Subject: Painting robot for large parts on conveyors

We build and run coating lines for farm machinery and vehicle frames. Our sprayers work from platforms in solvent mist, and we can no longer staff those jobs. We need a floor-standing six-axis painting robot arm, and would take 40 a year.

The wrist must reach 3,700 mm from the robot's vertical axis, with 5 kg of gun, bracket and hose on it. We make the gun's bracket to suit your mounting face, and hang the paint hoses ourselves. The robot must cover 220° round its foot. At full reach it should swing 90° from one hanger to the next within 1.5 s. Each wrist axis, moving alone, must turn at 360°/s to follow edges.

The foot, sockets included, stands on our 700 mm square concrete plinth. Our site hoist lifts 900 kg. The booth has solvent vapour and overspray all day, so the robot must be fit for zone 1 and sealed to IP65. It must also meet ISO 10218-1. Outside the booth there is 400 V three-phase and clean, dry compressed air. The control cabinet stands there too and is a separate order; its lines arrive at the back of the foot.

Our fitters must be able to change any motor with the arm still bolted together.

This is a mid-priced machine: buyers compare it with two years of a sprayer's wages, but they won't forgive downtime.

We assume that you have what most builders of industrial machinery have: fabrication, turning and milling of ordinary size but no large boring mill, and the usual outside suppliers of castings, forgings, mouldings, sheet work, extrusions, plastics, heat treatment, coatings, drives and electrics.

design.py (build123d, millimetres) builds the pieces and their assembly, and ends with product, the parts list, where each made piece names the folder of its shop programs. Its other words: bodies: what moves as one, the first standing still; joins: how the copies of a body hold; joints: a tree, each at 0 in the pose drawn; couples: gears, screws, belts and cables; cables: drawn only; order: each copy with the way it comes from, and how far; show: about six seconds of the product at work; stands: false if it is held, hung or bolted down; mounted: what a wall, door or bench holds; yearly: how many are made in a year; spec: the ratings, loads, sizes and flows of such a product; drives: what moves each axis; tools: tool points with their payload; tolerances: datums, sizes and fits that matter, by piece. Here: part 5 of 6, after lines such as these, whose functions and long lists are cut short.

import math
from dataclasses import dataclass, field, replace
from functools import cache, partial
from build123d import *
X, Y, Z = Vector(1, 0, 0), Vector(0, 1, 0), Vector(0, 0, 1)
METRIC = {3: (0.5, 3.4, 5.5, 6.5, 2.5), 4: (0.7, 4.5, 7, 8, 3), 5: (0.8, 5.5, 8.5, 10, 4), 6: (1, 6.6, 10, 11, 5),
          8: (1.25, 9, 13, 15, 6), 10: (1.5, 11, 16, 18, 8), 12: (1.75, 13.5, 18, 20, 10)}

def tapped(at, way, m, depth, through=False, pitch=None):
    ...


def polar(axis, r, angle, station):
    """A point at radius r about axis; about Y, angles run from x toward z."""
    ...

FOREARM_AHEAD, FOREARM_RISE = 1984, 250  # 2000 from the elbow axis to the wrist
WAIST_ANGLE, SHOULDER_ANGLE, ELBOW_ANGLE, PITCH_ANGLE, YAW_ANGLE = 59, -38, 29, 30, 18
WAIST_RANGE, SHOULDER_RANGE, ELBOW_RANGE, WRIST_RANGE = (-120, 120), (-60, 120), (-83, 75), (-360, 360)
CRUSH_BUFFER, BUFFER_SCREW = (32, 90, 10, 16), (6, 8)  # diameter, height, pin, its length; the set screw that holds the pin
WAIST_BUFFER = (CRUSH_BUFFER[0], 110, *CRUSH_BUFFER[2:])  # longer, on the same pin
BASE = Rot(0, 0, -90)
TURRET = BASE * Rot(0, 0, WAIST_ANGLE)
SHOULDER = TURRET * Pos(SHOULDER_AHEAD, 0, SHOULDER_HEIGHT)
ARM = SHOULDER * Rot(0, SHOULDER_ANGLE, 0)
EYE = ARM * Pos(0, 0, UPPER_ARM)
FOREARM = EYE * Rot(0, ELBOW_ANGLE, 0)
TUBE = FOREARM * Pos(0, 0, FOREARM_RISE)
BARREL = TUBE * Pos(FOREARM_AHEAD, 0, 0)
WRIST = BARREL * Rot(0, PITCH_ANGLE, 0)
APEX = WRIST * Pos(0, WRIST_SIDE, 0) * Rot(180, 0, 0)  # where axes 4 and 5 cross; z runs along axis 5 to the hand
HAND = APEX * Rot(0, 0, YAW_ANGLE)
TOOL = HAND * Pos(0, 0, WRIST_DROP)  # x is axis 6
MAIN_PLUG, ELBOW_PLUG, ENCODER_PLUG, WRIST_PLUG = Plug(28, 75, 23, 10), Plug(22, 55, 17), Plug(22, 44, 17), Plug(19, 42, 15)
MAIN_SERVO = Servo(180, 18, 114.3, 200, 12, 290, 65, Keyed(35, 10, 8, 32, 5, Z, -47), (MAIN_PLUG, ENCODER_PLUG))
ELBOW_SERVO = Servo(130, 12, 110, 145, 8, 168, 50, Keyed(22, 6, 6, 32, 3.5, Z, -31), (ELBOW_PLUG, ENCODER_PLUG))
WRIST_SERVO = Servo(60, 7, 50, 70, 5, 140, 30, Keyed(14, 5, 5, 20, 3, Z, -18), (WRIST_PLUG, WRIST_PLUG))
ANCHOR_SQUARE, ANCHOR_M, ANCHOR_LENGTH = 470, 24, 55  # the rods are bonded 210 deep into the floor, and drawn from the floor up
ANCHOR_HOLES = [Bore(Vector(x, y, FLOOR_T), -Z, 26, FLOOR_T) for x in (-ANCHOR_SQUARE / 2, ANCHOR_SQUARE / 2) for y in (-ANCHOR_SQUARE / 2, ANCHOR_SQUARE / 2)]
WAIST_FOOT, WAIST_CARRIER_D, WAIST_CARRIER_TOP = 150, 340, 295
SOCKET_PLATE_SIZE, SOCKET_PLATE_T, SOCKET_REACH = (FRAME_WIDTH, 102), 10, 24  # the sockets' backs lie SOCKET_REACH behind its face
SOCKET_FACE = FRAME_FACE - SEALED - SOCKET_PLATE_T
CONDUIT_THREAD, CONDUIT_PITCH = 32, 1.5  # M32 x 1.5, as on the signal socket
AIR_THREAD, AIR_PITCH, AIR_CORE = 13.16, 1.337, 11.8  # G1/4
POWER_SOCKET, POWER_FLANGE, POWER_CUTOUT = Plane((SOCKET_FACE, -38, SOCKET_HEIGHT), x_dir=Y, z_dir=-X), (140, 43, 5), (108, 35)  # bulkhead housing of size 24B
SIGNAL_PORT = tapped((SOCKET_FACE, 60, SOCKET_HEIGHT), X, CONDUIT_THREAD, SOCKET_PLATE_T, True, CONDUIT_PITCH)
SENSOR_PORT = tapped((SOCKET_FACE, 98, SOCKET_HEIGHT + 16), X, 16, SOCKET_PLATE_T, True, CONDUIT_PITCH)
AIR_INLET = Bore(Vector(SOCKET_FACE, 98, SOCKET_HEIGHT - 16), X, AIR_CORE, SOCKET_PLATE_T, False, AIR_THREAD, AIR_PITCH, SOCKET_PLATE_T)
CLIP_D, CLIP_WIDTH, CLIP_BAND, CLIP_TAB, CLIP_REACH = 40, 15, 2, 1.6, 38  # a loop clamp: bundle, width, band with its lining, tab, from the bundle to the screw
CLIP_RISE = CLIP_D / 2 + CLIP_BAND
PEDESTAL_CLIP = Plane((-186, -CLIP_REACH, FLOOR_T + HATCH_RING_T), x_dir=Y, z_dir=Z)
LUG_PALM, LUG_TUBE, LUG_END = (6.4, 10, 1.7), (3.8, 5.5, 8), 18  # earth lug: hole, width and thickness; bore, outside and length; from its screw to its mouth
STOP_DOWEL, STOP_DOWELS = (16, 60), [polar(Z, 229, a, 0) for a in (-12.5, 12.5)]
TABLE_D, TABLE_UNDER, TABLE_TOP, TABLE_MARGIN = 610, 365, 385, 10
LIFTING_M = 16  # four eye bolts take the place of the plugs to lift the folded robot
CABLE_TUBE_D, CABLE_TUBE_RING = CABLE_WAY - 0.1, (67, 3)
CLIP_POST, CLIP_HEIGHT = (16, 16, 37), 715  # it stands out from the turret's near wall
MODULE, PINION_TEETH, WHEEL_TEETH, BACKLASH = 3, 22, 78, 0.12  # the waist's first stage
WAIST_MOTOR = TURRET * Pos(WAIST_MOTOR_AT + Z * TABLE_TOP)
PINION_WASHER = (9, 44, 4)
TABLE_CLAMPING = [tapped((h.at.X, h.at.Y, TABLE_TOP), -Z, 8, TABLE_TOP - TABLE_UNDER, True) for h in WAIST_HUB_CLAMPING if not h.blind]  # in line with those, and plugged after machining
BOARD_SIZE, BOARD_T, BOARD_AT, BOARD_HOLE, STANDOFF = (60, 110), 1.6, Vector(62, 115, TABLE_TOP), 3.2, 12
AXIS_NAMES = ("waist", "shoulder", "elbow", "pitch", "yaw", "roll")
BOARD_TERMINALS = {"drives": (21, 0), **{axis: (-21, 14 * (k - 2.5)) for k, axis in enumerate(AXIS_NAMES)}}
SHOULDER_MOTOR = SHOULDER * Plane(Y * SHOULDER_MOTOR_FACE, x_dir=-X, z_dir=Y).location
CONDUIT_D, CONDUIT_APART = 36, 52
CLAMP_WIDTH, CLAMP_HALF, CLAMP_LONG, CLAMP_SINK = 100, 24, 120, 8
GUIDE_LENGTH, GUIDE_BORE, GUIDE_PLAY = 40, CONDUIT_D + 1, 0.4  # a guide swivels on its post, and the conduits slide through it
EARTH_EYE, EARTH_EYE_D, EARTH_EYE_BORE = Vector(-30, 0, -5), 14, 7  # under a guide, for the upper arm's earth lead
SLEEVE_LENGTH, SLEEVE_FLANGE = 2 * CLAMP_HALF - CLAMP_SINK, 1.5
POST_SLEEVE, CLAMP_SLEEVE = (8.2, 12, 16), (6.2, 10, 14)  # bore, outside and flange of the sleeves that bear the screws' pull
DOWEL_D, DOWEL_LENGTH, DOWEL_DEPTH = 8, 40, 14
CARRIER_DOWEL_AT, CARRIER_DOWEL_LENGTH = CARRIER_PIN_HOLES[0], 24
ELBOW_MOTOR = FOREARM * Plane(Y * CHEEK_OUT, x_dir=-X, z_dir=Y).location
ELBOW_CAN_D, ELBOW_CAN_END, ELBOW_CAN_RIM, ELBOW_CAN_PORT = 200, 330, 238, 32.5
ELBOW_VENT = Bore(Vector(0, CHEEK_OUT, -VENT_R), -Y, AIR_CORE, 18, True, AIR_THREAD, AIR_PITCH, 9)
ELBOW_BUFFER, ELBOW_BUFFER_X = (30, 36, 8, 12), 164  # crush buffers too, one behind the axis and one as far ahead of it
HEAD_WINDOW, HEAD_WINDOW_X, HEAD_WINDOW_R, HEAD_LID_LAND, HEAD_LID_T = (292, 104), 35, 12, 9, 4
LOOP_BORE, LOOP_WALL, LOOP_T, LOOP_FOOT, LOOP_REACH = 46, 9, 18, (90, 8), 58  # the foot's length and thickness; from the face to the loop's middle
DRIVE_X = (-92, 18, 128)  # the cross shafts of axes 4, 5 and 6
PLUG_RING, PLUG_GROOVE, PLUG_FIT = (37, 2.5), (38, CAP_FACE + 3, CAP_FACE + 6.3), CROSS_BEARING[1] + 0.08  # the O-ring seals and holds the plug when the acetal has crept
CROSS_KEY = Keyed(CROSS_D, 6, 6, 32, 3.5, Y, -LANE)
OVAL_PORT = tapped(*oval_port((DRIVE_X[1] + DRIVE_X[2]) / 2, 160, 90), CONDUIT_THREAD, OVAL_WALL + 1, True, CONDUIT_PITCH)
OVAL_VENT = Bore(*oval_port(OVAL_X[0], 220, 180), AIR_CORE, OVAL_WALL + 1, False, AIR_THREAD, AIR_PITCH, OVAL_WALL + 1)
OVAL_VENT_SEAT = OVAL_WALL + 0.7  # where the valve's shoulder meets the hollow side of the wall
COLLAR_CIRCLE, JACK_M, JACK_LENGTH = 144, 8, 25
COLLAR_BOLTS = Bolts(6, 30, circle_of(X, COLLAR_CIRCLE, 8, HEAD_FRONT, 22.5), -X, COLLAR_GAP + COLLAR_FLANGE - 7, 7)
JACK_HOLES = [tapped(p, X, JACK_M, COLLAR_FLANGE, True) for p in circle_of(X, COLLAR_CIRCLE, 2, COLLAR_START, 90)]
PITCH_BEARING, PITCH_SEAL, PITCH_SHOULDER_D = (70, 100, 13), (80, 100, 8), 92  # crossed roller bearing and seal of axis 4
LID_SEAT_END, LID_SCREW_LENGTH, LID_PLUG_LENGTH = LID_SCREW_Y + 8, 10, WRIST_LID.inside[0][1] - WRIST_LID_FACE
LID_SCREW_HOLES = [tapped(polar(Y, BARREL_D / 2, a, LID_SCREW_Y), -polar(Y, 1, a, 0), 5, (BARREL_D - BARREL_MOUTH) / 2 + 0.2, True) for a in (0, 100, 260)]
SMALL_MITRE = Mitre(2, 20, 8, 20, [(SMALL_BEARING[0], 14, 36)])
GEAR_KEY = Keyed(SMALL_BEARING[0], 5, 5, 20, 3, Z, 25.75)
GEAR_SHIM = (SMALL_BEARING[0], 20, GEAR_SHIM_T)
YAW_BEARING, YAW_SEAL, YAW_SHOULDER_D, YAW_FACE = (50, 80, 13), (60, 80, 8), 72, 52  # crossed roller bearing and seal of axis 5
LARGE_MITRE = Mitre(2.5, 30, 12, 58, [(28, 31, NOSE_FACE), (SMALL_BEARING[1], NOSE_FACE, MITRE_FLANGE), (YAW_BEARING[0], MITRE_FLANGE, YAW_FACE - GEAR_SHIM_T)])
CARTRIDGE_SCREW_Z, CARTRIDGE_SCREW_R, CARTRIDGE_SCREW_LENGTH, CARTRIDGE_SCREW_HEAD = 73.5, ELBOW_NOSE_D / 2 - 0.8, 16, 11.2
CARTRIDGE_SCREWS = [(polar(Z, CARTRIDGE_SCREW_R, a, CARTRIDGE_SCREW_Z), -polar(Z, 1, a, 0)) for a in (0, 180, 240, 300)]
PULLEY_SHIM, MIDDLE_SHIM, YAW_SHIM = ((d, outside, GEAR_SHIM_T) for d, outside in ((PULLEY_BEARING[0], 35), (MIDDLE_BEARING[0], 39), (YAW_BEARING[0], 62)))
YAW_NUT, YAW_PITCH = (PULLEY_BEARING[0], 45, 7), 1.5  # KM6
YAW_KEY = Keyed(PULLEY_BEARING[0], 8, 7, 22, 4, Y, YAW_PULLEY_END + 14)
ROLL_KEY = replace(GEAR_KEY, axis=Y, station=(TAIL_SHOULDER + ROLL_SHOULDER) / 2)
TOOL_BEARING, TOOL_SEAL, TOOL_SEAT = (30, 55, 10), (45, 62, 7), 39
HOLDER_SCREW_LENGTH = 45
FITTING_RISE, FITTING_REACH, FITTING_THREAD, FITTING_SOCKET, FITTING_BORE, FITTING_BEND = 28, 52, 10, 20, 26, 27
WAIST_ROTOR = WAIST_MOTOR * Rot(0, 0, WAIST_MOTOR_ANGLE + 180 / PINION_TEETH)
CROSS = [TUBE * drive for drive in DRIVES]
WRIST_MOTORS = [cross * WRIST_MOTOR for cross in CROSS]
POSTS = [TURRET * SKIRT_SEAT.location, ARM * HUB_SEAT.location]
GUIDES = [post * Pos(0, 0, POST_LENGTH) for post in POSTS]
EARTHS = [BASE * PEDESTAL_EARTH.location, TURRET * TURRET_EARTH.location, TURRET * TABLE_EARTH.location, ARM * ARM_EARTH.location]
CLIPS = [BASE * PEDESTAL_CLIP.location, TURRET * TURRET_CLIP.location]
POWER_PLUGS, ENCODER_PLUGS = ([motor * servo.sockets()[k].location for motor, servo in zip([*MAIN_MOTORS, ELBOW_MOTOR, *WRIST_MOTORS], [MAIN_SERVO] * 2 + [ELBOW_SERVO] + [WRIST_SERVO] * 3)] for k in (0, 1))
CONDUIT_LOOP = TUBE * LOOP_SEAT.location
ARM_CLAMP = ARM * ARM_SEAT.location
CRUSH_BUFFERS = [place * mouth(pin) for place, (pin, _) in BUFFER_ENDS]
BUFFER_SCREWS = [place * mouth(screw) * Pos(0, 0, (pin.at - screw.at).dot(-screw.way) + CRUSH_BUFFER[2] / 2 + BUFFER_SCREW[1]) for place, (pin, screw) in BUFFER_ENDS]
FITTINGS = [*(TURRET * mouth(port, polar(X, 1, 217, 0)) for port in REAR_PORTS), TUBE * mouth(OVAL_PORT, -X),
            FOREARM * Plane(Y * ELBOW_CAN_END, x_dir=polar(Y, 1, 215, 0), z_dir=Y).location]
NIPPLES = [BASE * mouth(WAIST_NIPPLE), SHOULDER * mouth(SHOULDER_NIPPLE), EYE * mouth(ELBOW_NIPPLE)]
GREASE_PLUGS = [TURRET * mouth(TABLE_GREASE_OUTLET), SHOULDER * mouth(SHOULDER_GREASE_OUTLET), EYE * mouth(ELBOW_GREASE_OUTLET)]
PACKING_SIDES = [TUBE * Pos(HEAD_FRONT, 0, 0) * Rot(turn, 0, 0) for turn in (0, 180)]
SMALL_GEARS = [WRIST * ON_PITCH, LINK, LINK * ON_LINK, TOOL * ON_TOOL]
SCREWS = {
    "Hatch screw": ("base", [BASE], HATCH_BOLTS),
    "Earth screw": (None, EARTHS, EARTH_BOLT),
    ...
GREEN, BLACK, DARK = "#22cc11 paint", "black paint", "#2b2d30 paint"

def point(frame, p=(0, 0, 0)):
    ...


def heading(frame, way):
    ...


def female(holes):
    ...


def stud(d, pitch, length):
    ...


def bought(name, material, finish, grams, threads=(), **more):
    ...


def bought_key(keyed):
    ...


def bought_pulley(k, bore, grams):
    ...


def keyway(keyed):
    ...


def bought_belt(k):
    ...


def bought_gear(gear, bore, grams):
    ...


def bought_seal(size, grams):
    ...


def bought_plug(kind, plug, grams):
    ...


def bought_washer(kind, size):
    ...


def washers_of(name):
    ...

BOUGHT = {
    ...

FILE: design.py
    "Pitch seal": bought_seal(PITCH_SEAL, 34), "Yaw seal": bought_seal(YAW_SEAL, 26), "Tool seal": bought_seal(TOOL_SEAL, 15),
    **{f"{axis} drive pulley": bought_pulley(k, keyway(CROSS_KEY), grams) for k, (axis, grams) in enumerate((("Pitch", 1200), ("Yaw", 810), ("Roll", 700)))},
    "Pitch pulley": bought_pulley(0, "bored for a bearing and drilled to order", 1000), "Yaw pulley": bought_pulley(1, keyway(YAW_KEY), 580), "Roll pulley": bought_pulley(2, keyway(ROLL_KEY), 570),
    **{f"{axis} belt": bought_belt(k) for k, axis in enumerate(("Pitch", "Yaw", "Roll"))},
    "Large mitre gear": bought_gear(LARGE_MITRE, "bored for a bearing and drilled to order", 395), "Small mitre gear": bought_gear(SMALL_MITRE, keyway(GEAR_KEY), 85),
    **{name: bought_key(keyed) for name, keyed in (("Main servo key", MAIN_SERVO.key), ("Elbow servo key", ELBOW_SERVO.key), ("Wrist servo key", WRIST_SERVO.key), ("Pulley key", CROSS_KEY),
                                                   ("Yaw key", YAW_KEY), ("Gear key", GEAR_KEY))},
    **{name: bought_washer("precision shim", size) for name, size in (("Gear shim", GEAR_SHIM), ("Pulley shim", PULLEY_SHIM), ("Middle shim", MIDDLE_SHIM), ("Yaw shim", YAW_SHIM))},
    **{washers_of(name): bought_washer("hardened washer", bolts.washer) for name, (_, _, bolts) in SCREWS.items() if bolts.washer},
    "Yaw nut": bought(f"slotted lock nut KM6, M{YAW_NUT[0]} x {YAW_PITCH}", "steel", "blackened steel", 43, female([tapped((0, 0, 0), Z, YAW_NUT[0], YAW_NUT[2], True, YAW_PITCH)])),
    **{name: bought("crush buffer {} x {}, with a plain pin {} x {}, folds {} mm at {} kN, takes {} J".format(*size, *crush), "steel", "black", 230)
       for name, size, crush in (("Waist buffer", WAIST_BUFFER, (77, 66, 5080)), ("Shoulder buffer", CRUSH_BUFFER, (63, 80, 5040)))},
    "Elbow buffer": bought("crush buffer {} x {} M{}, one stud, folds 20 mm at 35 kN, takes 700 J".format(*ELBOW_BUFFER), "aluminium", "black", 45, stud(ELBOW_BUFFER[2], METRIC[ELBOW_BUFFER[2]][0], ELBOW_BUFFER[3])),
    "Buffer screw": {"bought": "ISO4026 M{}x{}".format(*BUFFER_SCREW)}, "Stop dowel": {"bought": "ISO2338 {}x{}".format(*STOP_DOWEL)},
    "Power socket": bought("rectangular socket of size 24B in a bulkhead housing with gasket, 24 poles and earth, 500 V 16 A, IP65", "aluminium", "grey paint", 330),
    "Signal socket": bought("keyed circular socket M32 x 1.5, 37 poles, screened, IP67, with potted bushing", "brass", "nickel", 220, stud(CONDUIT_THREAD, CONDUIT_PITCH, SOCKET_PLATE_T)),
    "Sensor socket": bought("keyed circular socket M16 x 1.5, 6 poles, for intrinsically safe circuits, IP67", "brass", "nickel", 35, stud(SENSOR_PORT.thread, CONDUIT_PITCH, SOCKET_PLATE_T)),
    "Main power plug": bought_plug("3 poles and earth for 630 V 30 A, 2 for the brake, with a seal for two leads", MAIN_PLUG, 140), "Encoder plug": bought_plug("8 poles, screened", ENCODER_PLUG, 45),
    "Elbow power plug": bought_plug("3 poles and earth for 630 V 14 A, 2 for the brake, with a seal for two leads", ELBOW_PLUG, 60), "Wrist encoder plug": bought_plug("12 poles, screened", WRIST_PLUG, 30),
    "Wrist power plug": bought_plug("3 poles and earth for 630 V 14 A, 2 for the brake, with a seal for two leads", WRIST_PLUG, 30),
    "Cable clip": bought(f"cushioned loop clamp for a {CLIP_D} mm bundle, with a long tab for one M6 screw", "steel", "zinc steel", 28),
    "Conduit fitting": bought("conduit elbow M32 x 1.5 for a 36 mm conduit, IP68", "PA6", "black plastic", 70, stud(CONDUIT_THREAD, CONDUIT_PITCH, FITTING_THREAD)),
    "Fitting nut": bought("gland lock nut M32 x 1.5", "brass", "nickel", 20, female([tapped((0, 0, 0), Z, CONDUIT_THREAD, 5, True, CONDUIT_PITCH)])),
    "Air inlet": bought("bulkhead fitting G1/4, push-in for 10 mm tube, with a stem for 8 mm pipe", "brass", "nickel", 60, stud(AIR_THREAD, AIR_PITCH, 7)),
    "Purge switch": bought("differential pressure switch G1/4, 0.5 to 5 mbar, set to 1 mbar, intrinsically safe Ex ia, 8.2 V NAMUR", "brass", "brass", 70, stud(AIR_THREAD, AIR_PITCH, 7)),
    "Relief valve": bought("relief valve G1/4, opens at 2 mbar, outlet at the thread, with spark arrester and a flow switch for 50 L/min, intrinsically safe Ex ia, 8.2 V NAMUR",
                           "stainless steel", "stainless steel", 55, stud(AIR_THREAD, AIR_PITCH, 7)),
    "Earth lug": bought("bare ring terminal 6 mm2, M6", "copper, tinned", "tin", 2.1), "Plug ring": {"bought": "ORING {}x{}".format(*PLUG_RING)}, "Cable tube ring": {"bought": "ORING {}x{}".format(*CABLE_TUBE_RING)},
    "Grease plug": bought("screw plug DIN908 M10x1, steel, hexagon socket 5", "steel", "zinc steel", 7, stud(10, 1, 8)),
    "Lifting plug": {"bought": f"ISO4026 M{LIFTING_M}x{TABLE_TOP - TABLE_UNDER}", "finish": GREEN}, "Table plug": {"bought": f"ISO4026 M{TABLE_CLAMPING[0].thread}x{TABLE_TOP - TABLE_UNDER}", "finish": GREEN},
    "Grease nipple": bought("grease nipple M10x1, DIN 71412 A, straight", "steel", "zinc steel", 7, stud(10, 1, 5.5)),
    "Standoff": bought(f"male-female hexagon standoff M3 x {STANDOFF} + 6, 5.5 across flats, brass", "brass", "brass", 2.6, stud(3, 0.5, 6) + female([tapped(Z * STANDOFF, -Z, 3, 6)])),
    **{name: bought(f"flanged steel sleeve {bore} x {outside} x {SLEEVE_LENGTH}, flange {flange}", "steel", "zinc steel", grams)
       for name, (bore, outside, flange), grams in (("Post sleeve", POST_SLEEVE, 21), ("Clamp sleeve", CLAMP_SLEEVE, 16))},
    "Pinion washer": bought("shaft end washer {} x {} x {}".format(*PINION_WASHER), "steel", "zinc steel", 46),
    "Anchor rod": {"bought": f"ROD M{ANCHOR_M}x{ANCHOR_LENGTH}", "finish": "zinc steel"}, "Anchor nut": {"bought": f"ISO4032 M{ANCHOR_M}", "finish": "zinc steel"},
    "Anchor washer": {"bought": f"ISO7089 M{ANCHOR_M}", "finish": "blackened steel"},
    **{name: {"bought": f"ISO2338 {DOWEL_D}x{length}"} for name, length in (("Cheek dowel", DOWEL_LENGTH), ("Carrier dowel", CARRIER_DOWEL_LENGTH))}, "Cartridge screw": {"bought": f"ISO10642 M5x{CARTRIDGE_SCREW_LENGTH}"},
    "Jack screw": {"bought": f"ISO4026 M{JACK_M}x{JACK_LENGTH}"}, "Lid plug": {"bought": f"ISO4026 M12x{LID_PLUG_LENGTH}", "finish": GREEN}, "Lid set screw": {"bought": f"ISO4026 M5x{LID_SCREW_LENGTH}"},
    "Holder screw": {"bought": f"ISO4026 M10x{HOLDER_SCREW_LENGTH}", "finish": "zinc steel"}, "Holder nut": {"bought": "ISO4035 M10"},
    **{name: {"bought": f"ISO4762 M{bolts.m}x{bolts.length}", "finish": "blackened steel" if "carrier" in name or "case" in name else "zinc steel"} for name, (_, _, bolts) in SCREWS.items()},
}


def one(*names):
    return [f"{name}-1" for name in names]


def some(name, *numbers):
    return [f"{name}-{k}" for k in numbers]


def each(name, count):
    return some(name, *range(1, count + 1))


def screw_set(name, frame=None):
    """The copies of a set of screws, or those in one of its frames."""
    _, frames, bolts = SCREWS[name]
    count = len(bolts.spots)
    return each(name, count * len(frames)) if frame is None else some(name, *range(frame * count + 1, (frame + 1) * count + 1))


def fasteners(name, frame=None):
    """The same, with their washers."""
    return screw_set(name, frame) + [washers_of(copy) for copy in screw_set(name, frame) if SCREWS[name][2].washer]


def parts(prefix, k, *names):
    return [f"{prefix} {name}-{k}" for name in names]


def servo(prefix, k=1):
    return parts(prefix, k, "stator", "brake", "encoder")


def bearing(prefix, k=1):
    return parts(prefix, k, "inner ring", "outer ring")


def spacers(k):
    return some("Spacer", 3 * k - 2, 3 * k - 1, 3 * k)


def small_gear_parts(k):
    return [f"{name}-{k}" for name in ("Gear key", "Small mitre gear", "Gear shim")] + fasteners("Gear screw", k - 1)


WRIST_AXES = list(enumerate(("pitch", "yaw", "roll"), 1))
BODIES = {
    "base": one("Floor plate"),
    "turret": [*one("Table", "Waist hub", "Skirt", "Post boss", "Cable tube", "Clip post", "Stop dog", "Shoulder stop", "Shoulder buffer", "Turret front", "Turret back", "Drum", "Drum ring", "Drum flange", "Roof bar", "Waist reducer carrier", "Junction board", "Rear gasket", "Rear cover",
                    "Purge switch", "Roof gasket", "Roof", "Shoulder reducer case", "Drum gasket", "Drum can", "Conduit post", "Post sleeve"), *servo("Main servo", 1), *servo("Main servo", 2),
               *(copy for name in ("Turret side", "Conduit fitting", "Cable tube ring", "Grease plug", "Main power plug", "Encoder plug") for copy in each(name, 2)), *each("Standoff", 4), *each("Lifting plug", 4),
               *each("Table plug", 3), "Buffer screw-3", "Grease nipple-2", "Cable clip-2", "Clip screw-2", *some("Earth lug", 2, 3), *some("Earth screw", 2, 3)],
    "skirt guide": ["Conduit guide-1"],
    "hub guide": ["Conduit guide-2"],
    "waist wheel": one("Waist reducer input"),
    "waist rotor": one("Main servo rotor", "Main servo key", "Waist pinion", "Pinion washer"),
    "shoulder rotor": ["Main servo rotor-2", "Main servo key-2", "Shoulder reducer input-1"],
    "arm": [*one("Hub", "Hub lid", "Arm outer plate", "Arm inner plate", "Arm front plate", "Arm rear plate", "Elbow eye", "Shoulder reducer carrier", "Elbow reducer case", "Support bearing inner ring"),
            "Shoulder stop-2", "Shoulder buffer-2", "Buffer screw-4", "Conduit post-2", "Post sleeve-2", "Grease nipple-3", "Grease plug-3", "Earth lug-4", "Earth screw-4", *each("Long clamp", 2), *each("Clamp sleeve", 2)],
    "forearm": [*one("Elbow reducer carrier", "Carrier dowel", "Far cheek", "Near cheek", "Elbow gasket", "Elbow can", "Fitting nut", "Support bearing outer ring", "Support ring", "Elbow cover", "Head plate", "Head", "Oval gasket", "Oval can",
                     "Collar", "Forearm tube", "Wrist housing", "Pitch belt", "Yaw belt", "Roll belt", "Pitch retainer", "Wrist lid", "Lid plug", "Pitch bearing outer ring", "Pitch seal",
                     "Small bearing outer ring", "Head gasket", "Head lid", "Conduit loop", "Elbow power plug"), *servo("Elbow servo"), "Encoder plug-3", *some("Conduit fitting", 3, 4), *each("Cheek dowel", 4), *each("Collar shim", 2),
                *(copy for name in ("Elbow buffer", "Relief valve", "Collar packing", "Jack screw") for copy in each(name, 2)),
                *(copy for name in ("Gearbox case", "Bearing cap", "Cross bearing outer ring", "Cap plug", "Plug ring", "Lid set screw", "Wrist power plug", "Wrist encoder plug") for copy in each(name, 3)),
                *(copy for k in (1, 2, 3) for copy in servo("Wrist servo", k))],
    "elbow rotor": one("Elbow servo rotor", "Elbow servo key", "Elbow reducer input"),
    **{f"{axis} rotor": [f"{name}-{k}" for name in ("Wrist servo rotor", "Wrist servo key", "Gearbox input")] for k, axis in WRIST_AXES},
    **{f"{axis} cross shaft": [*(f"{name}-{k}" for name in ("Gearbox output", "Cross shaft", "Pulley key", "Cross bearing inner ring")), f"{axis.title()} drive pulley-1", *spacers(k),
                               *screw_set("Cross shaft screw", k - 1), *fasteners("Stack screw", k - 1)] for k, axis in WRIST_AXES},
    "wrist": [*one("Pitch spindle", "Pitch sleeve", "Pitch pulley", "Wrist elbow", "Pitch bearing inner ring", "Pulley bearing outer ring", "Middle bearing outer ring", "Yaw cartridge", "Clamp ring",
                   "Yaw bearing outer ring", "Yaw seal"), *each("Cartridge screw", 4)],
    "yaw shaft": [*one("Yaw shaft", "Yaw pulley", "Yaw key", "Yaw nut", "Pulley bearing inner ring", "Pulley shim", "Middle bearing inner ring", "Middle shim", "Large mitre gear"), "Small bearing outer ring-2"],
    "roll shaft": [*one("Roll shaft", "Roll pulley"), *small_gear_parts(1), *each("Small bearing inner ring", 2), "Gear key-5", *fasteners("Gear screw", 4)],
    "hand": [*one("Yaw spindle", "Yaw sleeve", "Yaw bearing inner ring", "Yaw shim", "Hand", "Tool bearing outer ring", "Tool retainer", "Tool seal"), "Large mitre gear-2", *some("Small bearing outer ring", 3, 4)],
    "link shaft": ["Link shaft-1", *small_gear_parts(2), *small_gear_parts(3), *some("Small bearing inner ring", 3, 4)],
    "tool": [*one("Tool shaft", "Tool bearing inner ring", "Tool washer", "Gun holder", "Holder screw", "Holder nut", "Gun plate"), *small_gear_parts(4)],
}


def joined(how, *chains):
    """Joins the first copy of each chain to the others."""
    return [[first, other, how] for first, *others in chains for other in others]


ARM_PLATES = one("Arm outer plate", "Arm inner plate", "Arm front plate", "Arm rear plate")
# Only what fits the mill is machined after welding, and stress-relieved first: the pedestal's tube with its ring, before the floor plate goes on, and the table with
# its hub, before skirt and box go on. The hub's seat and the cable way are cut about one zero, and the motor's seat is measured from the cable way, within 0.05.
# Drum ring, arm hub and elbow eye are finished before welding, and the fixture plugs their bores. The two pieces that carry axis 2 are never welded: the drum flange is
# set square to the waist's seat, and the hub lid parallel to the eye's, within 0.05 over their faces, and each is bedded there on steel-filled epoxy before its screws are set.
JOINS = [
    *joined("weld", one("Pedestal tube", "Floor plate", "Pedestal ring", "Connector top"), one("Floor plate", "Hatch ring", "Connector frame"), one("Connector frame", "Connector top"),
            *([side, *one("Floor plate", "Pedestal tube", "Connector frame", "Connector top")] for side in each("Connector side", 2)),
            one("Skirt", "Post boss", "Stop dog"), one("Waist hub", "Stop dog"), [*one("Roof bar", "Drum"), *each("Turret side", 2)],
            [*one("Table", "Waist hub", "Skirt", "Turret front", "Turret back"), *each("Turret side", 2)],
            *([side, *one("Turret front", "Turret back")] for side in each("Turret side", 2)), one("Drum", "Drum ring", "Turret front") + ["Turret side-2"],
            one("Turret side", "Drum ring", "Shoulder stop", "Clip post"), ["Arm inner plate-1", "Shoulder stop-2"], ["Hub-1", *ARM_PLATES], ["Elbow eye-1", *ARM_PLATES],
            *([plate, *ARM_PLATES[2:]] for plate in ARM_PLATES[:2]), one("Forearm tube", "Collar", "Wrist housing")),
    *joined("press", ["Pedestal ring-1", *each("Stop dowel", 2)], ["Near cheek-1", *some("Cheek dowel", 1, 2)], ["Far cheek-1", *some("Cheek dowel", 3, 4)],
            one("Elbow reducer carrier", "Carrier dowel"), *([f"Bearing cap-{k}", f"Cap plug-{k}"] for k in (1, 2, 3)),
            one("Pitch retainer", "Pitch seal"), one("Yaw cartridge", "Yaw seal"), one("Tool retainer", "Tool seal"), one("Support ring", "Support bearing outer ring")),
]


def hinge(name, on, frame, axis, moves=None, limits=None, pose=0):
    return {"name": name, "type": "hinge", "on": on, "moves": moves or name, "at": point(frame), "axis": heading(frame, axis), **({"range": [end - pose for end in limits]} if limits else {})}


JOINTS = [
    hinge("waist", "base", BASE, Z, "turret", WAIST_RANGE, WAIST_ANGLE),
    hinge("shoulder", "turret", SHOULDER, Y, "arm", SHOULDER_RANGE, SHOULDER_ANGLE),
    hinge("elbow", "arm", EYE, Y, "forearm", ELBOW_RANGE, ELBOW_ANGLE),
    hinge("pitch", "forearm", BARREL, Y, "wrist", WRIST_RANGE, PITCH_ANGLE),
    hinge("yaw", "wrist", APEX, Z, "hand", WRIST_RANGE, YAW_ANGLE),
    hinge("roll", "hand", TOOL, X, "tool", WRIST_RANGE),
    hinge("waist wheel", "turret", TURRET, Z), hinge("waist rotor", "turret", WAIST_MOTOR, Z), hinge("shoulder rotor", "turret", SHOULDER, Y), hinge("elbow rotor", "forearm", FOREARM, Y),
    *(hinge(f"{axis} {part}", "forearm", CROSS[k - 1], Y if axis == "pitch" else -Y) for k, axis in WRIST_AXES for part in ("cross shaft", "rotor")),
    hinge("yaw shaft", "wrist", WRIST, -Y), hinge("roll shaft", "yaw shaft", WRIST, -Y), hinge("link shaft", "hand", HAND, Z),
    *({**hinge(name, on, guide, Z), "holds_by": "load"} for name, on, guide in zip(("skirt guide", "hub guide"), ("turret", "arm"), GUIDES)),  # the conduits turn them
]

WAIST_RATIO, SHOULDER_RATIO, ELBOW_RATIO, GEARBOX_RATIO = 46, 192, 160, 40
COUPLES = [
    *({"follows": follower, "drive": axis, "ratio": ratio, "between": parts(f"{axis.title()} reducer", 1, "input", "carrier"), "unit": True}
      for follower, axis, ratio in (("waist wheel", "waist", WAIST_RATIO), ("shoulder rotor", "shoulder", SHOULDER_RATIO), ("elbow rotor", "elbow", ELBOW_RATIO))),
    {"follows": "waist rotor", "drive": "waist wheel", "ratio": -WHEEL_TEETH / PINION_TEETH, "between": one("Waist pinion", "Waist reducer input")},
    {"follows": "yaw shaft", "drive": "yaw", "ratio": -1, "between": each("Large mitre gear", 2)},
    {"follows": "link shaft", "drive": "roll", "ratio": 1, "between": some("Small mitre gear", 3, 4)},
    {"follows": "roll shaft", "drive": "link shaft", "ratio": -1, "between": some("Small mitre gear", 1, 2)},
    # The yaw and roll belts also run when an outer shaft of the wrist turns; each is coupled here to its own shaft alone
    *({"follows": f"{axis} cross shaft", "drive": axis if axis == "pitch" else f"{axis} shaft", "between": one(f"{axis.title()} drive pulley", f"{axis.title()} pulley"), "belt": f"{axis.title()} belt-1"} for k, axis in WRIST_AXES),
    *({"follows": f"{axis} rotor", "drive": f"{axis} cross shaft", "ratio": GEARBOX_RATIO, "between": parts("Gearbox", k, "input", "output"), "unit": True} for k, axis in WRIST_AXES),
]


def drive(joint, motor, k, rated, peak, speed, coupled=None):
    return {"joint": joint, "by": parts(motor, k, "stator", "rotor"), "rated": rated, "peak": peak, "speed": speed, "brake": True, **({"with": coupled} if coupled else {})}


# The gearboxes, the belts' teeth and the keys set the wrist's peaks. The roll motor turns with the pitch axis as well as with the yaw axis
DRIVES_RATED = [drive("waist", "Main servo", 1, 2600, 7800, 110), drive("shoulder", "Main servo", 2, 3100, 8800, 93), drive("elbow", "Elbow servo", 1, 1078, 2695, 112),
                drive("pitch", "Wrist servo", 1, 35, 50, 450), drive("yaw", "Wrist servo", 2, 30, 45, 450, "pitch"), drive("roll", "Wrist servo", 3, 12, 20, 450, "yaw")]

# ---------------------------------------------------------------- Order of assembly


def put(copies, frame=BASE, way=Z, travel=60):
    return {"put": copies, "from": heading(frame, way), "travel": travel}


def lead_in(copies, frame, *moves):
    """Puts copies in along straight moves, listed from their place outward."""
    return {"put": copies, "path": [[round(v * move.length, 3) for v in heading(frame, move)] for move in moves]}


def screw_in(name, frame=None):
    _, frames, bolts = SCREWS[name]
    return put(screw_set(name, frame), frames[frame or 0], -bolts.way, bolts.length + bolts.sunk + 2)


def wash_and_screw(name, frame=None):
    step = screw_in(name, frame)
    return [{**step, "put": [washers_of(copy) for copy in step["put"]]}, step]


def radial(name, frame, holes, travel):
    return [put([f"{name}-{k}"], frame, -hole.way, travel) for k, hole in enumerate(holes, 1)]


def group(name, first, steps, frame, way, travel):
    """Builds a group aside, on its first copies, and puts it in."""
    return [{"group": name, "steps": [{"put": first}, *steps]}, put([f"@{name}"], frame, way, travel)]


def key_in(copy, keyed, frame, outward):
    """Brings a key along its shaft from outward, and lays it into its keyway."""
    return lead_in([copy], frame, X * (keyed.depth + 0.2), outward)


def small_gear(k):
    """Shims, keys and clamps a mitre gear on the nose of its shaft."""
    frame = SMALL_GEARS[k - 1]
    return [put([f"Gear shim-{k}"], frame, -Z, 30), key_in(f"Gear key-{k}", GEAR_KEY, frame, Z * -40), put([f"Small mitre gear-{k}"], frame, -Z, 30), *wash_and_screw("Gear screw", k - 1)]


def wrist_drive(k, axis):
    """The pulley is lowered through the head's window and held in its belt, and the cross shaft goes through both."""
    stack = [put([spacer], TUBE, -Y, 130) for spacer in spacers(k)]
    return [lead_in(one(f"{axis.title()} drive pulley"), TUBE, X * (HEAD_WINDOW_X - DRIVE_X[k - 1]) / 4, Z * 130),
            *group(f"cross shaft {k}", parts("Gearbox", k, "case", "output", "input"),
                   [put([f"Cross shaft-{k}"], TUBE, -Y), screw_in("Cross shaft screw", k - 1), *stack[:k - 1], put([f"Pulley key-{k}"], TUBE, X, 10)], TUBE, Y, 180),
            screw_in("Gearbox screw", k - 1), *stack[k - 1:], put([f"Bearing cap-{k}"], TUBE, -Y), screw_in("Bearing cap screw", k - 1), put(bearing("Cross bearing", k), TUBE, -Y, 30),
            *wash_and_screw("Stack screw", k - 1), *group(f"cap plug {k}", [f"Cap plug-{k}"], [put([f"Plug ring-{k}"], TUBE, Y, 15)], TUBE, -Y, 20),
            *group(f"wrist motor {k}", [*servo("Wrist servo", k), f"Wrist servo rotor-{k}"], [put([f"Wrist servo key-{k}"], WRIST_MOTORS[k - 1], X, 10)], TUBE, Y, 50), screw_in("Wrist motor screw", k - 1),
            *(stand_on(name, places[3:], k, 12) for name, places in (("Wrist power plug", POWER_PLUGS), ("Wrist encoder plug", ENCODER_PLUGS)))]


def guide_on(k, screw):
    return [*(put([f"{name}-{k}"], POSTS[k - 1]) for name in ("Conduit post", "Conduit guide", "Post sleeve")), screw_in(screw)]


def stand_on(name, places, k, travel=10):
    return put([f"{name}-{k}"], places[k - 1], Z, travel)


def earth(k):
    return [stand_on("Earth lug", EARTHS, k), screw_in("Earth screw", k - 1)]


def grease_fittings(k):
    return [stand_on("Grease nipple", NIPPLES, k), stand_on("Grease plug", GREASE_PLUGS, k)]


def motor_plugs(k, power):
    return [put([power], POWER_PLUGS[k - 1], Z, 14), stand_on("Encoder plug", ENCODER_PLUGS, k, 12)]


def buffer_on(copy, k):
    return [put([copy], CRUSH_BUFFERS[k - 1], Z, 20), stand_on("Buffer screw", BUFFER_SCREWS, k, 20)]


# The robot is built on an open stand. The floor hatch is closed last, and is opened again only to take the turret off.
PEDESTAL_STEPS = [
    {"put": one("Floor plate")}, put(one("Hatch ring")), *group("pedestal shell", one("Pedestal tube"), [put(one("Pedestal ring"))], BASE, Z, 60),
    put(each("Connector side", 2), BASE, -X), put(one("Connector top"), BASE, -X),
    put(one("Connector frame"), BASE, -X), *earth(1), stand_on("Cable clip", CLIPS, 1), lead_in(one("Clip screw"), BASE, Z * 12, X * 80, Z * 150), put(one("Connector gasket"), BASE, -X),
    *group("connector plate", one("Connector plate"), [put(one("Power socket"), BASE, -X, 30), screw_in("Power socket screw"), put(one("Signal socket", "Sensor socket", "Air inlet"), BASE, -X, 30)], BASE, -X, 40),
    screw_in("Connector plate screw"), put(parts("Waist reducer", 1, "case", "carrier", "input"), travel=120), screw_in("Waist case screw"),
    put(each("Stop dowel", 2), travel=70), put(one("Stop block")), screw_in("Stop block screw"), stand_on("Grease nipple", NIPPLES, 1, 20),
]
TURRET_STEPS = [
    *group("turret weldment", one("Table"), [put(one("Waist hub"), BASE, -Z), put(one("Skirt"), BASE, -Z, 90), put(one("Stop dog"), BASE, -Z, 120), put(one("Turret back")), put(each("Turret side", 2)),
                                             put(one("Clip post"), TURRET, Y), put(one("Turret front"), TURRET, X), put(one("Drum"), TURRET, X, 200), put(one("Drum ring"), TURRET, -Y),
                                             put(one("Roof bar")), put(one("Post boss"), POSTS[0]), put(one("Shoulder stop"), TURRET, -Y), put(each("Table plug", 3), travel=25)], BASE, Z, 250),
    *buffer_on("Waist buffer-1", 1), *buffer_on("Waist buffer-2", 2),
    put(screw_set("Waist carrier screw"), BASE, -Z, 320), *group("cable tube", one("Cable tube"), [put(each("Cable tube ring", 2), travel=230)], BASE, -Z, 400), screw_in("Cable tube screw"),
    stand_on("Cable clip", CLIPS, 2), screw_in("Clip screw", 1), stand_on("Grease plug", GREASE_PLUGS, 1), put(each("Lifting plug", 4), travel=25), *earth(3), *buffer_on("Shoulder buffer-1", 3),
    *group("waist motor", [*servo("Main servo"), "Main servo rotor-1"], [put(one("Main servo key"), WAIST_ROTOR, X, 20), put(one("Waist pinion"), BASE, -Z), put(one("Pinion washer"), BASE, -Z), screw_in("Pinion screw")], BASE, Z, 500),
    screw_in("Waist motor screw"), *motor_plugs(1, "Main power plug-1"), put(each("Standoff", 4), travel=10), put(one("Junction board"), travel=20), screw_in("Board screw"), *earth(2), put(one("Rear gasket"), TURRET, -X),
    *group("rear cover", one("Rear cover"), [put(one("Purge switch"), TURRET, X, 20), *(put([copy], TURRET, -X, 20) for copy in some("Conduit fitting", 2, 1))], TURRET, -X, 60), screw_in("Rear cover screw"),
    put(one("Drum flange"), TURRET, -Y), put(parts("Shoulder reducer", 1, "case", "carrier", "input"), TURRET, -Y), screw_in("Shoulder case screw"), *grease_fittings(2),
    *group("shoulder motor", [*servo("Main servo", 2), "Main servo rotor-2"], [put(["Main servo key-2"], SHOULDER_MOTOR, X, 20)], TURRET, Y, 350), screw_in("Shoulder motor screw"), *motor_plugs(2, "Main power plug-2"),
    put(one("Drum gasket"), TURRET, Y), put(one("Drum can"), TURRET, Y, 100), screw_in("Drum can screw"), put(one("Roof gasket"), travel=200), put(one("Roof"), travel=200), screw_in("Roof screw"), screw_in("Hem screw"),
]

ARM_STEPS = [
    *group("arm weldment", one("Hub"), [put(one("Arm inner plate"), ARM), put(one("Arm outer plate"), ARM), put(one("Arm front plate"), ARM, X), put(one("Arm rear plate"), ARM, -X), put(one("Elbow eye"), ARM),
                                        put(["Shoulder stop-2"], ARM, Y), *buffer_on("Shoulder buffer-2", 4)], ARM, -Y, 150),
    put(one("Hub lid"), ARM, -Y), screw_in("Hub screw"), screw_in("Shoulder carrier screw"), *earth(4),
    *group("elbow reducer", parts("Elbow reducer", 1, "case", "carrier", "input"), [put(one("Carrier dowel"), ARM, Y, 30)], ARM, Y, 100),
    screw_in("Elbow case screw"), *grease_fittings(3), put(one("Far cheek"), ARM, Y),
    *wash_and_screw("Elbow carrier screw"), put(["Relief valve-1"], ARM, Y, 20),
    *group("elbow motor", [*servo("Elbow servo"), "Elbow servo rotor-1"], [put(one("Elbow servo key"), ELBOW_MOTOR, X, 20)], ARM, Y, 80), screw_in("Elbow motor screw"), *motor_plugs(3, "Elbow power plug-1"), put(one("Elbow gasket"), ARM, Y, 200),
    *group("elbow can", one("Elbow can"), [put(["Conduit fitting-4"], ARM, Y, 20), put(one("Fitting nut"), ARM, -Y, 20)], ARM, Y, 220), screw_in("Elbow can screw"),
]
HEAD_STEPS = [
    *group("head", one("Head"), [put(one("Head plate"), TUBE, -Z), screw_in("Head plate screw"), put(each("Elbow buffer", 2), TUBE, -Z, 20)], TUBE, Z, 100),
    put(some("Cheek dowel", 3, 4), ARM, Y), *wash_and_screw("Far cheek screw"), *group("support ring", one("Support ring"), [put(bearing("Support bearing"), ARM, Y)], ARM, -Y, 60), put(one("Near cheek"), ARM, -Y),
    put(some("Cheek dowel", 1, 2), ARM, -Y), *wash_and_screw("Near cheek screw"), screw_in("Support ring screw"), put(one("Elbow cover"), ARM, -Y), screw_in("Elbow cover screw"),
]
HAND_STEPS = [
    *group("tool shaft", one("Tool shaft"), [put(bearing("Tool bearing"), TOOL, -X), put(one("Tool washer"), TOOL, -X, 30), *small_gear(4)], TOOL, X, 60),
    *group("tool retainer", one("Tool retainer"), [put(one("Tool seal"), TOOL, X, 20)], TOOL, X, 60), screw_in("Tool retainer screw"),
    *group("yaw spindle", one("Yaw spindle"), [*group("link shaft", one("Link shaft"), [put(bearing("Small bearing", 4), HAND, Z, 40), *small_gear(3)], HAND, Z, 150), put(bearing("Small bearing", 3), HAND, -Z, 40)], HAND, -Z, 70),
    screw_in("Hand screw"), put(one("Yaw sleeve"), HAND, -Z, 90),
    *group("yaw cartridge", one("Yaw cartridge"), [put(bearing("Yaw bearing"), APEX, -Z, 30), put(one("Clamp ring"), APEX, -Z, 20), screw_in("Clamp ring screw"), put(one("Yaw seal"), APEX, Z, 20)], APEX, -Z, 100),
    put(one("Yaw shim"), HAND, -Z, 50), put(["Large mitre gear-2"], HAND, -Z, 50), screw_in("Spindle mitre screw"), *small_gear(2),
]
WRIST_STEPS = [
    put(one("Pitch sleeve"), WRIST, -Y, 40), put(bearing("Middle bearing"), WRIST, Y, 30),
    *group("yaw shaft", one("Yaw shaft"), [put(one("Roll shaft"), WRIST, Y, 200), put(bearing("Small bearing", 2), WRIST, Y, 40), put(one("Large mitre gear"), WRIST, Y, 50), screw_in("Shaft mitre screw"),
                                           *small_gear(1), put(one("Middle shim"), WRIST, -Y, 160)], WRIST, Y, 185),
    put(one("Wrist elbow"), WRIST, Y, 80), screw_in("Pitch spindle screw"), *group("hand", one("Hand"), HAND_STEPS, APEX, Z, 90),
    *(put([f"Cartridge screw-{k}"], APEX, -way, 20) for k, (_, way) in enumerate(CARTRIDGE_SCREWS, 1)),
]


def belt_on(axis):
    """Draws a belt through the tube and over its wrist pulley."""
    return {"put": one(f"{axis} belt"), "in_place": "threaded"}


# The forearm is built whole on the bench, and its belts' loops are drawn into the head through its window. To change the belts, both lids are opened and the cross shafts drawn.
FOREARM_STEPS = [
    *group("forearm", one("Forearm tube"), [
        put(one("Collar"), TUBE, -X), put(one("Wrist housing"), TUBE, X), put(bearing("Pitch bearing"), BARREL, Y, 30),
        *group("pitch retainer", one("Pitch retainer"), [put(one("Pitch seal"), BARREL, Y, 20)], BARREL, Y, 30), screw_in("Pitch retainer screw"), *group("wrist", one("Pitch spindle"), WRIST_STEPS, WRIST, Y, 140),
        put(one("Pitch pulley"), WRIST, -Y, 120), screw_in("Pitch pulley screw"), put(one("Pulley shim"), WRIST, -Y, 100), put(bearing("Pulley bearing"), WRIST, -Y, 100), belt_on("Pitch"),
        key_in("Yaw key-1", YAW_KEY, WRIST, Y * -90), put(one("Yaw pulley"), WRIST, -Y, 90), put(one("Yaw nut"), WRIST, -Y, 60), belt_on("Yaw"),
        key_in("Gear key-5", ROLL_KEY, WRIST, Y * -60), put(one("Roll pulley"), WRIST, -Y, 60), belt_on("Roll"),
        put(bearing("Small bearing"), WRIST, -Y, 30), *wash_and_screw("Gear screw", 4), put(one("Wrist lid"), BARREL, -Y, 40), *radial("Lid set screw", BARREL, LID_SCREW_HOLES, 15), put(one("Lid plug"), BARREL, -Y, 15),
    ], TUBE, X, 400),
    *(lead_in([screw], TUBE, X * 100, Vector(0, spot.Y, spot.Z) * 6) for screw, spot in zip(screw_set("Collar screw") + each("Jack screw", 2), COLLAR_BOLTS.spots + [hole.at for hole in JACK_HOLES])),
    *(step for k, axis in WRIST_AXES for step in wrist_drive(k, axis)),
    *(put([f"{name}-{k}"], side, Y, 90) for name in ("Collar packing", "Collar shim") for k, side in enumerate(PACKING_SIDES, 1)),
    put(one("Head gasket"), TUBE, Z, 20), put(one("Head lid"), TUBE, Z, 20), screw_in("Head lid screw"), put(one("Oval gasket"), TUBE, Y, 240),
    *group("oval can", one("Oval can"), [put(["Conduit fitting-3"], TUBE, -OVAL_PORT.way, 20), put(["Relief valve-2"], TUBE, OVAL_VENT.way, 20)], TUBE, Y, 260), screw_in("Oval can screw"),
    put(one("Gun holder"), TOOL, X, 40), put(one("Holder screw"), TOOL, Z, 40), put(one("Holder nut"), TOOL, Z, 30), put(one("Gun plate"), TOOL, Y, 20), screw_in("Gun plate screw"),
]
HATCH_STEPS = [put(one("Hatch gasket"), BASE, -Z, 20), put(one("Hatch lid"), BASE, -Z, 20), screw_in("Hatch screw")]
CLAMP_STEPS = [*guide_on(1, "Skirt post screw"), *guide_on(2, "Hub post screw"), put(["Long clamp-1"], ARM_CLAMP), put(["Long clamp-2"], ARM_CLAMP),
               put(each("Clamp sleeve", 2), ARM_CLAMP), screw_in("Arm clamp screw"), put(one("Conduit loop"), CONDUIT_LOOP), *wash_and_screw("Conduit loop screw")]
ANCHOR_STEPS = [lead_in([f"{name}-{k}"], BASE, Z * 80, Vector(hole.at.X, hole.at.Y) * 2) for name in ("Anchor rod", "Anchor washer", "Anchor nut") for k, hole in enumerate(ANCHOR_HOLES, 1)]
ORDER = [*PEDESTAL_STEPS, *TURRET_STEPS, *ARM_STEPS, *HEAD_STEPS, *FOREARM_STEPS, *CLAMP_STEPS, *HATCH_STEPS, *ANCHOR_STEPS]

# ---------------------------------------------------------------- Cables

# The cabinet outside the booth holds the six servo drives, the 24 V supply, the purge unit and the two-channel stop circuit, which cuts the drives' power and the brakes' 24 V.
#   400 V three-phase, 8 kVA, through the power socket: waist and shoulder 4 x 2.5 mm2 (11 A, 28 A peak), elbow 4 x 1 mm2 (4.5 A, 13 A peak),
#     and 4 x 0.5 mm2 for each wrist motor (1.3 A, 4 A peak). The fourth core of each earths its motor, and the link that it is bolted to.
#     The socket's earth pin earths the pedestal, a lead of 6 mm2 the turret, and another the upper arm. The wrist sheds its static through conductive grease
#     and antistatic belts, and the gun has an earth screw on its holder. The cabinet has the main switch and the fuses.
#   5 V, 0.15 A each, through the signal socket: a screened serial line from each drive to its absolute encoder.
#   24 V from each drive's own brake output, with a common return, through the signal socket and the junction board: waist 1 A, shoulder 1 A, elbow 0.6 A, wrist 3 x 0.3 A.
#     A drive releases its brake only while it holds the load; a hold-to-run button in the cabinet releases one axis at a time for service.
#     The board only fuses each line and clamps its coil at 33 V, so that the brake falls quickly.
#   8.2 V, 8 mA each, intrinsically safe, from the purge unit's barriers through the sensor socket, in blue leads of their own: the purge switch, and the flow switch of each relief valve.
#     They alone are live before the purge. The purge unit lets the other three supplies on only when both valves have passed 50 L/min for 5 minutes, which is five times
#     the robot's 100 L. When the pressure falls under 1 mbar it stops the robot and cuts them, and they stay cut until a new purge has run.
#   Purge air comes in at the pedestal. A bleed flushes the pedestal and the cable tube, and an 8 mm pipe the drum from its far end. From the turret
#     the air runs inside the two conduits to the elbow can and the oval can, and leaves each through its relief valve.
# Two conduits cross the shoulder and the elbow: the first carries the elbow's leads and the second the wrist's. The loop behind the skirt pays out
# the 70 mm that the shoulder's range takes. Above the clamp the elbow's has 1345 mm and needs 930 at most; it bows round the room that head and oval can sweep.
# The wrist's has 1400 mm and needs 1315 at most, and its slack lies in a bow behind the head. They are corrugated hoses of 29 bore, threaded through the guides, and are drawn solid
FRAMES = {"base": BASE, "turret": TURRET, "arm": ARM, "forearm": FOREARM}
BEND = 3.6  # diameters
ELBOW_LAY, WRIST_LAY = 4.1, 7  # how far the leads lie off the middle of their conduit


def within(body, *spots, frame=None):
    return [(body, Vector(point(frame or FRAMES[body], spot))) for spot in spots]


def local(frame, at):
    return (frame.inverse() * Pos(at)).position


def cable(d, finish, stations):
    """A cable through stations of (body, point, heading)."""
    return {"d": d, "finish": finish, "through": [[body, [round(v, 1) for v in at], [round(v, 4) for v in way.normalized()]] for body, at, way in stations]}


def bent(d, *runs):
    """The stations of a cable that runs from corner to corner, bent round each."""
    corners = [corner for run in runs for corner in run]
    stations = [(*corners[0], corners[1][1] - corners[0][1])]
    for (_, a), (body, b), (_, c) in zip(corners, corners[1:], corners[2:]):
        u, v = (b - a).normalized(), (c - b).normalized()
        half = math.radians(u.get_angle(v)) / 2
        cut = max(BEND * d * math.tan(half), d)
        stations += [(body, b - u * cut, u)] + [(body, b + (v - u).normalized() * cut * math.tan(half / 2), u + v)] * (half > 0.45) + [(body, b + v * cut, v)]
    last = (*corners[-1], corners[-1][1] - corners[-2][1])
    return [stations[0], *(b for a, b in zip(stations, stations[1:]) if min((b[1] - end[1]).length for end in (a, last)) > 2), last]


def lead(d, finish, *runs):
    return cable(d, finish, bent(d, *runs))


def held(body, frame, way, *spots):
    return [(body, at, Vector(heading(frame, way))) for _, at in within(body, *spots, frame=frame)]


def hanging(body, *spots):
    """Stations that take their heading from their neighbours."""
    return [(body, at, None) for _, at in within(body, *spots)]


def clamped(body, place, length, x):
    return held(body, place, Y, *[(x, y, CLAMP_HALF) for y in (-length / 2, length / 2)])


def conduit_way(k, side, loop, climb, rest):
    """From the turret's fitting, through the two guides and the clamp, to the fitting on the forearm."""
    x, ends = side * CONDUIT_APART / 2, [(FITTING_REACH - FITTING_SOCKET, 0, FITTING_RISE), (FITTING_REACH + 2, 0, FITTING_RISE)]
    stations = [*held("turret", FITTINGS[k], X, *ends), *hanging("turret", *loop), *clamped("skirt guide", GUIDES[0], GUIDE_LENGTH, x), *clamped("hub guide", GUIDES[1], GUIDE_LENGTH, x),
                *hanging("arm", *climb), *clamped("arm", ARM_CLAMP, CLAMP_LONG, x), *rest, *held("forearm", FITTINGS[3 - k], -X, *ends[::-1])]
    return [(body, at, way or stations[n + 1][1] - stations[n - 1][1]) for n, (body, at, way) in enumerate(stations)]


CONDUIT_WAYS = [
    conduit_way(0, -1, [(-320, -205, 405), (-230, -310, 290)], [(20, -315, 250), (5, -258, 560)],
                hanging("arm", (-55, -185, 1095), (-145, -120, 1165), (-295, 25, 1120), (-405, 130, 1190), (-425, 260, 1355), (-300, 390, 1410))),
    conduit_way(1, 1, [(-292, -200, 350), (-190, -300, 245)], [(70, -315, 235), (55, -258, 560)],
                hanging("arm", (5, -183, 1120)) + hanging("forearm", (-83, -106, -128), (-140, -81, -53), (-188, -85, 100), local(FOREARM, point(CONDUIT_LOOP, Z * LOOP_REACH)),
                                                           (-292, 105, 271), (-256, 191, 323), (-156, 220, 354))),
]


def through_fitting(body, place, side):
    """From a fitting's thread round its bend (side 1), or back (side -1)."""
    centre = Vector(FITTING_BEND, 0, FITTING_RISE - FITTING_BEND)
    spots = [(-Z * FITTING_THREAD, Z), *((centre + polar(Y, FITTING_BEND, a, 0), polar(Y, 1, a - 90, 0)) for a in (180, 135, 90))]
    return [station for spot, way in spots[::side] for station in held(body, place, way * side, spot)]


def long_lead(d, finish, k, r, angle, before, after):
    """A lead that lies r off the middle of conduit k. before gives its corners in the turret up to its port, and after those in the forearm from its mouth."""
    strand, last = [], Vector(heading(TURRET, -X))
    side = Vector(heading(TURRET, polar(X, 1, angle, 0)))
    for body, at, way in (*through_fitting("turret", FITTINGS[k], 1), *CONDUIT_WAYS[k], *through_fitting("forearm", FITTINGS[3 - k], -1)):
        way = way.normalized()
        side, last = side - (last + way) * (side.dot(way) / (1 + last.dot(way))), way  # it follows the bends without twist
        strand.append((body, at + side * r, way))
    return cable(d, finish, [*bent(d, before(local(TURRET, strand[0][1]))), *strand[1:-1], *bent(d, after(local(FOREARM, strand[-1][1])))])


# The middle of each socket's back as y and z. For each lead: its socket, its place there, its place in the bundle, and where it turns down again after the turret's clip
SOCKET_BACKS = {name: (at.Y, at.Z) for name, at in (("power", POWER_SOCKET.origin), ("signal", SIGNAL_PORT.at), ("sensor", SENSOR_PORT.at), ("air", AIR_INLET.at))}
BUNDLE = {
    "waist power": ("power", (44, 0), (7, 11.5), (20, 157, 768)), "shoulder power": ("power", (30, -6), (13.5, 0.5), (88, 2, 768)),
    "elbow power": ("power", (-8, -6), (-4, -15.5), (-120, -40, 750)), "earth": ("power", (30, 10), (-12.5, 5.5), (-55, -8, 742)),
    "pitch power": ("power", (16, 6), (-9, -3.5), (-70, -10, 750)), "yaw power": ("power", (6, 10), (-16, -5), (-80, -20, 746)), "roll power": ("power", (-4, 8), (-12.5, -10.5), (-70, -30, 746)),
    "waist encoder": ("signal", (3, 9), (-5.5, 7.5), (10, 76, 750)), "shoulder encoder": ("signal", (3, -8), (3.5, -1.5), (80, 14, 780)),
    "elbow encoder": ("signal", (-6, -8), (3.5, -15.5), (-130, -45, 755)), "brakes": ("signal", (9, 1), (-3, 15), (40, 100, 756)),
    "pitch encoder": ("signal", (-9, -1), (-1.5, -5.5), (-90, -12, 758)), "yaw encoder": ("signal", (-1, 1), (-4, -0.5), (-90, -25, 758)), "roll encoder": ("signal", (-7, 6), (-6.5, -9), (-60, -15, 752)),
    "purge switch": ("sensor", (0, 4), (-14.5, 0.5), (-50, -45, 738)), "elbow flow": ("sensor", (-3, -2), (0, -10.5), (-110, -30, 758)), "wrist flow": ("sensor", (3, -2), (-8.5, 2), (-100, -8, 755)),
    "air": ("air", (0, 0), (9, -9.5), (90, -4, 755)),
}


def riser(name):
    """From a socket through the pedestal's clip, up the cable tube, through the turret's clip and over to where it turns down."""
    socket, pin, slot, turn = BUNDLE[name]
    start = Vector(SOCKET_FACE + SOCKET_REACH, *(a + b for a, b in zip(SOCKET_BACKS[socket], pin)))
    x, y, _ = (Rot(0, 0, WAIST_ANGLE / 2) * Pos(*slot)).position
    level = PEDESTAL_CLIP.origin.Z + CLIP_RISE - x
    return [*within("base", start, start + X * 21, (PEDESTAL_CLIP.origin.X - 26, y, level), (x, y, level), (x, y, WAIST_FOOT + 10)),
            *within("turret", (*slot, CLIP_HEIGHT - 2 * CLIP_WIDTH), (*slot, turn[2]), turn)]


def dropped(name, end):
    """The same, and on down to an end in the turret that looks forward."""
    return riser(name) + within("turret", (BUNDLE[name][3][0], end.Y, end.Z), end)


def tail(frame, place, plug, aside=0):
    """Where a lead leaves a motor's plug."""
    return local(frame, point(place, (aside, 0, plug.length)))


def from_lug(body, k, *reaches):
    return within(body, *[(LUG_END + reach, 0, LUG_TUBE[1] / 2) for reach in reaches], frame=EARTHS[k])


def terminal(name, *after):
    """The corners from a terminal of the junction board on."""
    x, y = BOARD_TERMINALS[name]
    at = BOARD_AT + Vector(x, y, STANDOFF + BOARD_T)
    return within("turret", at + Vector(math.copysign(4, x), 0, 4.5), at + Vector(40 if x > 0 else -30, 0, 4.5), *after)


def from_board(axis, rise, turn, port):
    """From a brake's terminal up, across, and back to a port."""
    return terminal(axis, BOARD_AT + BOARD_TERMINALS[axis] + Vector(-30, 0, rise), (turn, port.Y, port.Z), port)


def in_drum(corner, end):
    """From the hole in the drum's wall along the shoulder motor, and into a plug that looks back."""
    return within("turret", corner, (corner[0], end.Y, end.Z), end, frame=SHOULDER)


def to_elbow_motor(lane, angles, x, end, mouth):
    """Round the motor, in a loop that lets the can be drawn off, and from x into a plug that looks back."""
    loop = [polar(Y, 82, a, ELBOW_LOOP + lane) for a in angles]
    return within("forearm", mouth, (mouth.X, ELBOW_LOOP, mouth.Z), *loop, (x, end.Y, end.Z), end)


def to_elbow_valve(mouth):
    end = ELBOW_VENT.at + Vector(7.5, 22, 0)
    return within("forearm", mouth, (mouth.X, ELBOW_LOOP, mouth.Z), (end.X, ELBOW_LOOP, end.Z), end)


def to_oval_valve(mouth):
    """Over the motors to the rear of the can."""
    end = OVAL_VENT.at + OVAL_VENT.way * (OVAL_VENT_SEAT + 18) + Z * (FOREARM_RISE + 11)
    return within("forearm", mouth, (mouth.X, mouth.Y, end.Z + 31), end + Vector(30, 0, 34), end + Z * 19, end)


def to_wrist_motor(name, end, mouth):
    """Down between two motors, along them, and round their ends into a plug."""
    x, y, z = Vector(WRIST_TURNS[name]) + Z * FOREARM_RISE
    return within("forearm", mouth, (mouth.X, mouth.Y, z), (x, y, z), (end.X, y, end.Z), end)


def wrist_lead(k, which, d, finish):
    """The power lead (0) or the encoder lead (1) of wrist motor k."""
    name, end = f"{AXIS_NAMES[3 + k]} {('power', 'encoder')[which]}", tail(FOREARM, (POWER_PLUGS, ENCODER_PLUGS)[which][3 + k], WRIST_PLUG, 0 if which else -1.5)
    return long_lead(d, finish, 1, WRIST_LAY, 120 * k + 60 * which, partial(dropped, name), partial(to_wrist_motor, name, end))


def wrist_brake_lead(k):
    axis = AXIS_NAMES[3 + k]
    return long_lead(3, CONTROL, 1, 1.8, 120 * k, partial(from_board, axis, 60 + 4 * k, 30 + 4 * k), partial(to_wrist_motor, f"{axis} brake", tail(FOREARM, POWER_PLUGS[3 + k], WRIST_PLUG, 3.2)))


POWER, SIGNAL, CONTROL, SAFE, EARTH, AIR = "orange rubber", "green rubber", "grey rubber", "light blue rubber", "yellow plastic", "blue plastic"
ELBOW_LOOP = ELBOW_CAN_END - FITTING_THREAD - 25.5
# Where each lead of the wrist turns behind the motors, from the tube's axis
WRIST_TURNS = {"pitch power": (66, 332, -30), "pitch encoder": (66, 325, -20), "pitch brake": (60, 336, -10), "yaw power": (70, 326, -5), "yaw encoder": (72, 334, 5), "yaw brake": (72, 320, 0),
               "roll power": (80, 326, -15), "roll encoder": (80, 334, -5), "roll brake": (78, 320, -25)}
WAIST_BRAKE_TAIL = tail(TURRET, POWER_PLUGS[0], MAIN_PLUG, -7)
EARTH_EYE_WAY = held("hub guide", GUIDES[1], Y, *[EARTH_EYE + Y * side * EARTH_EYE_D for side in (-1, 1)])
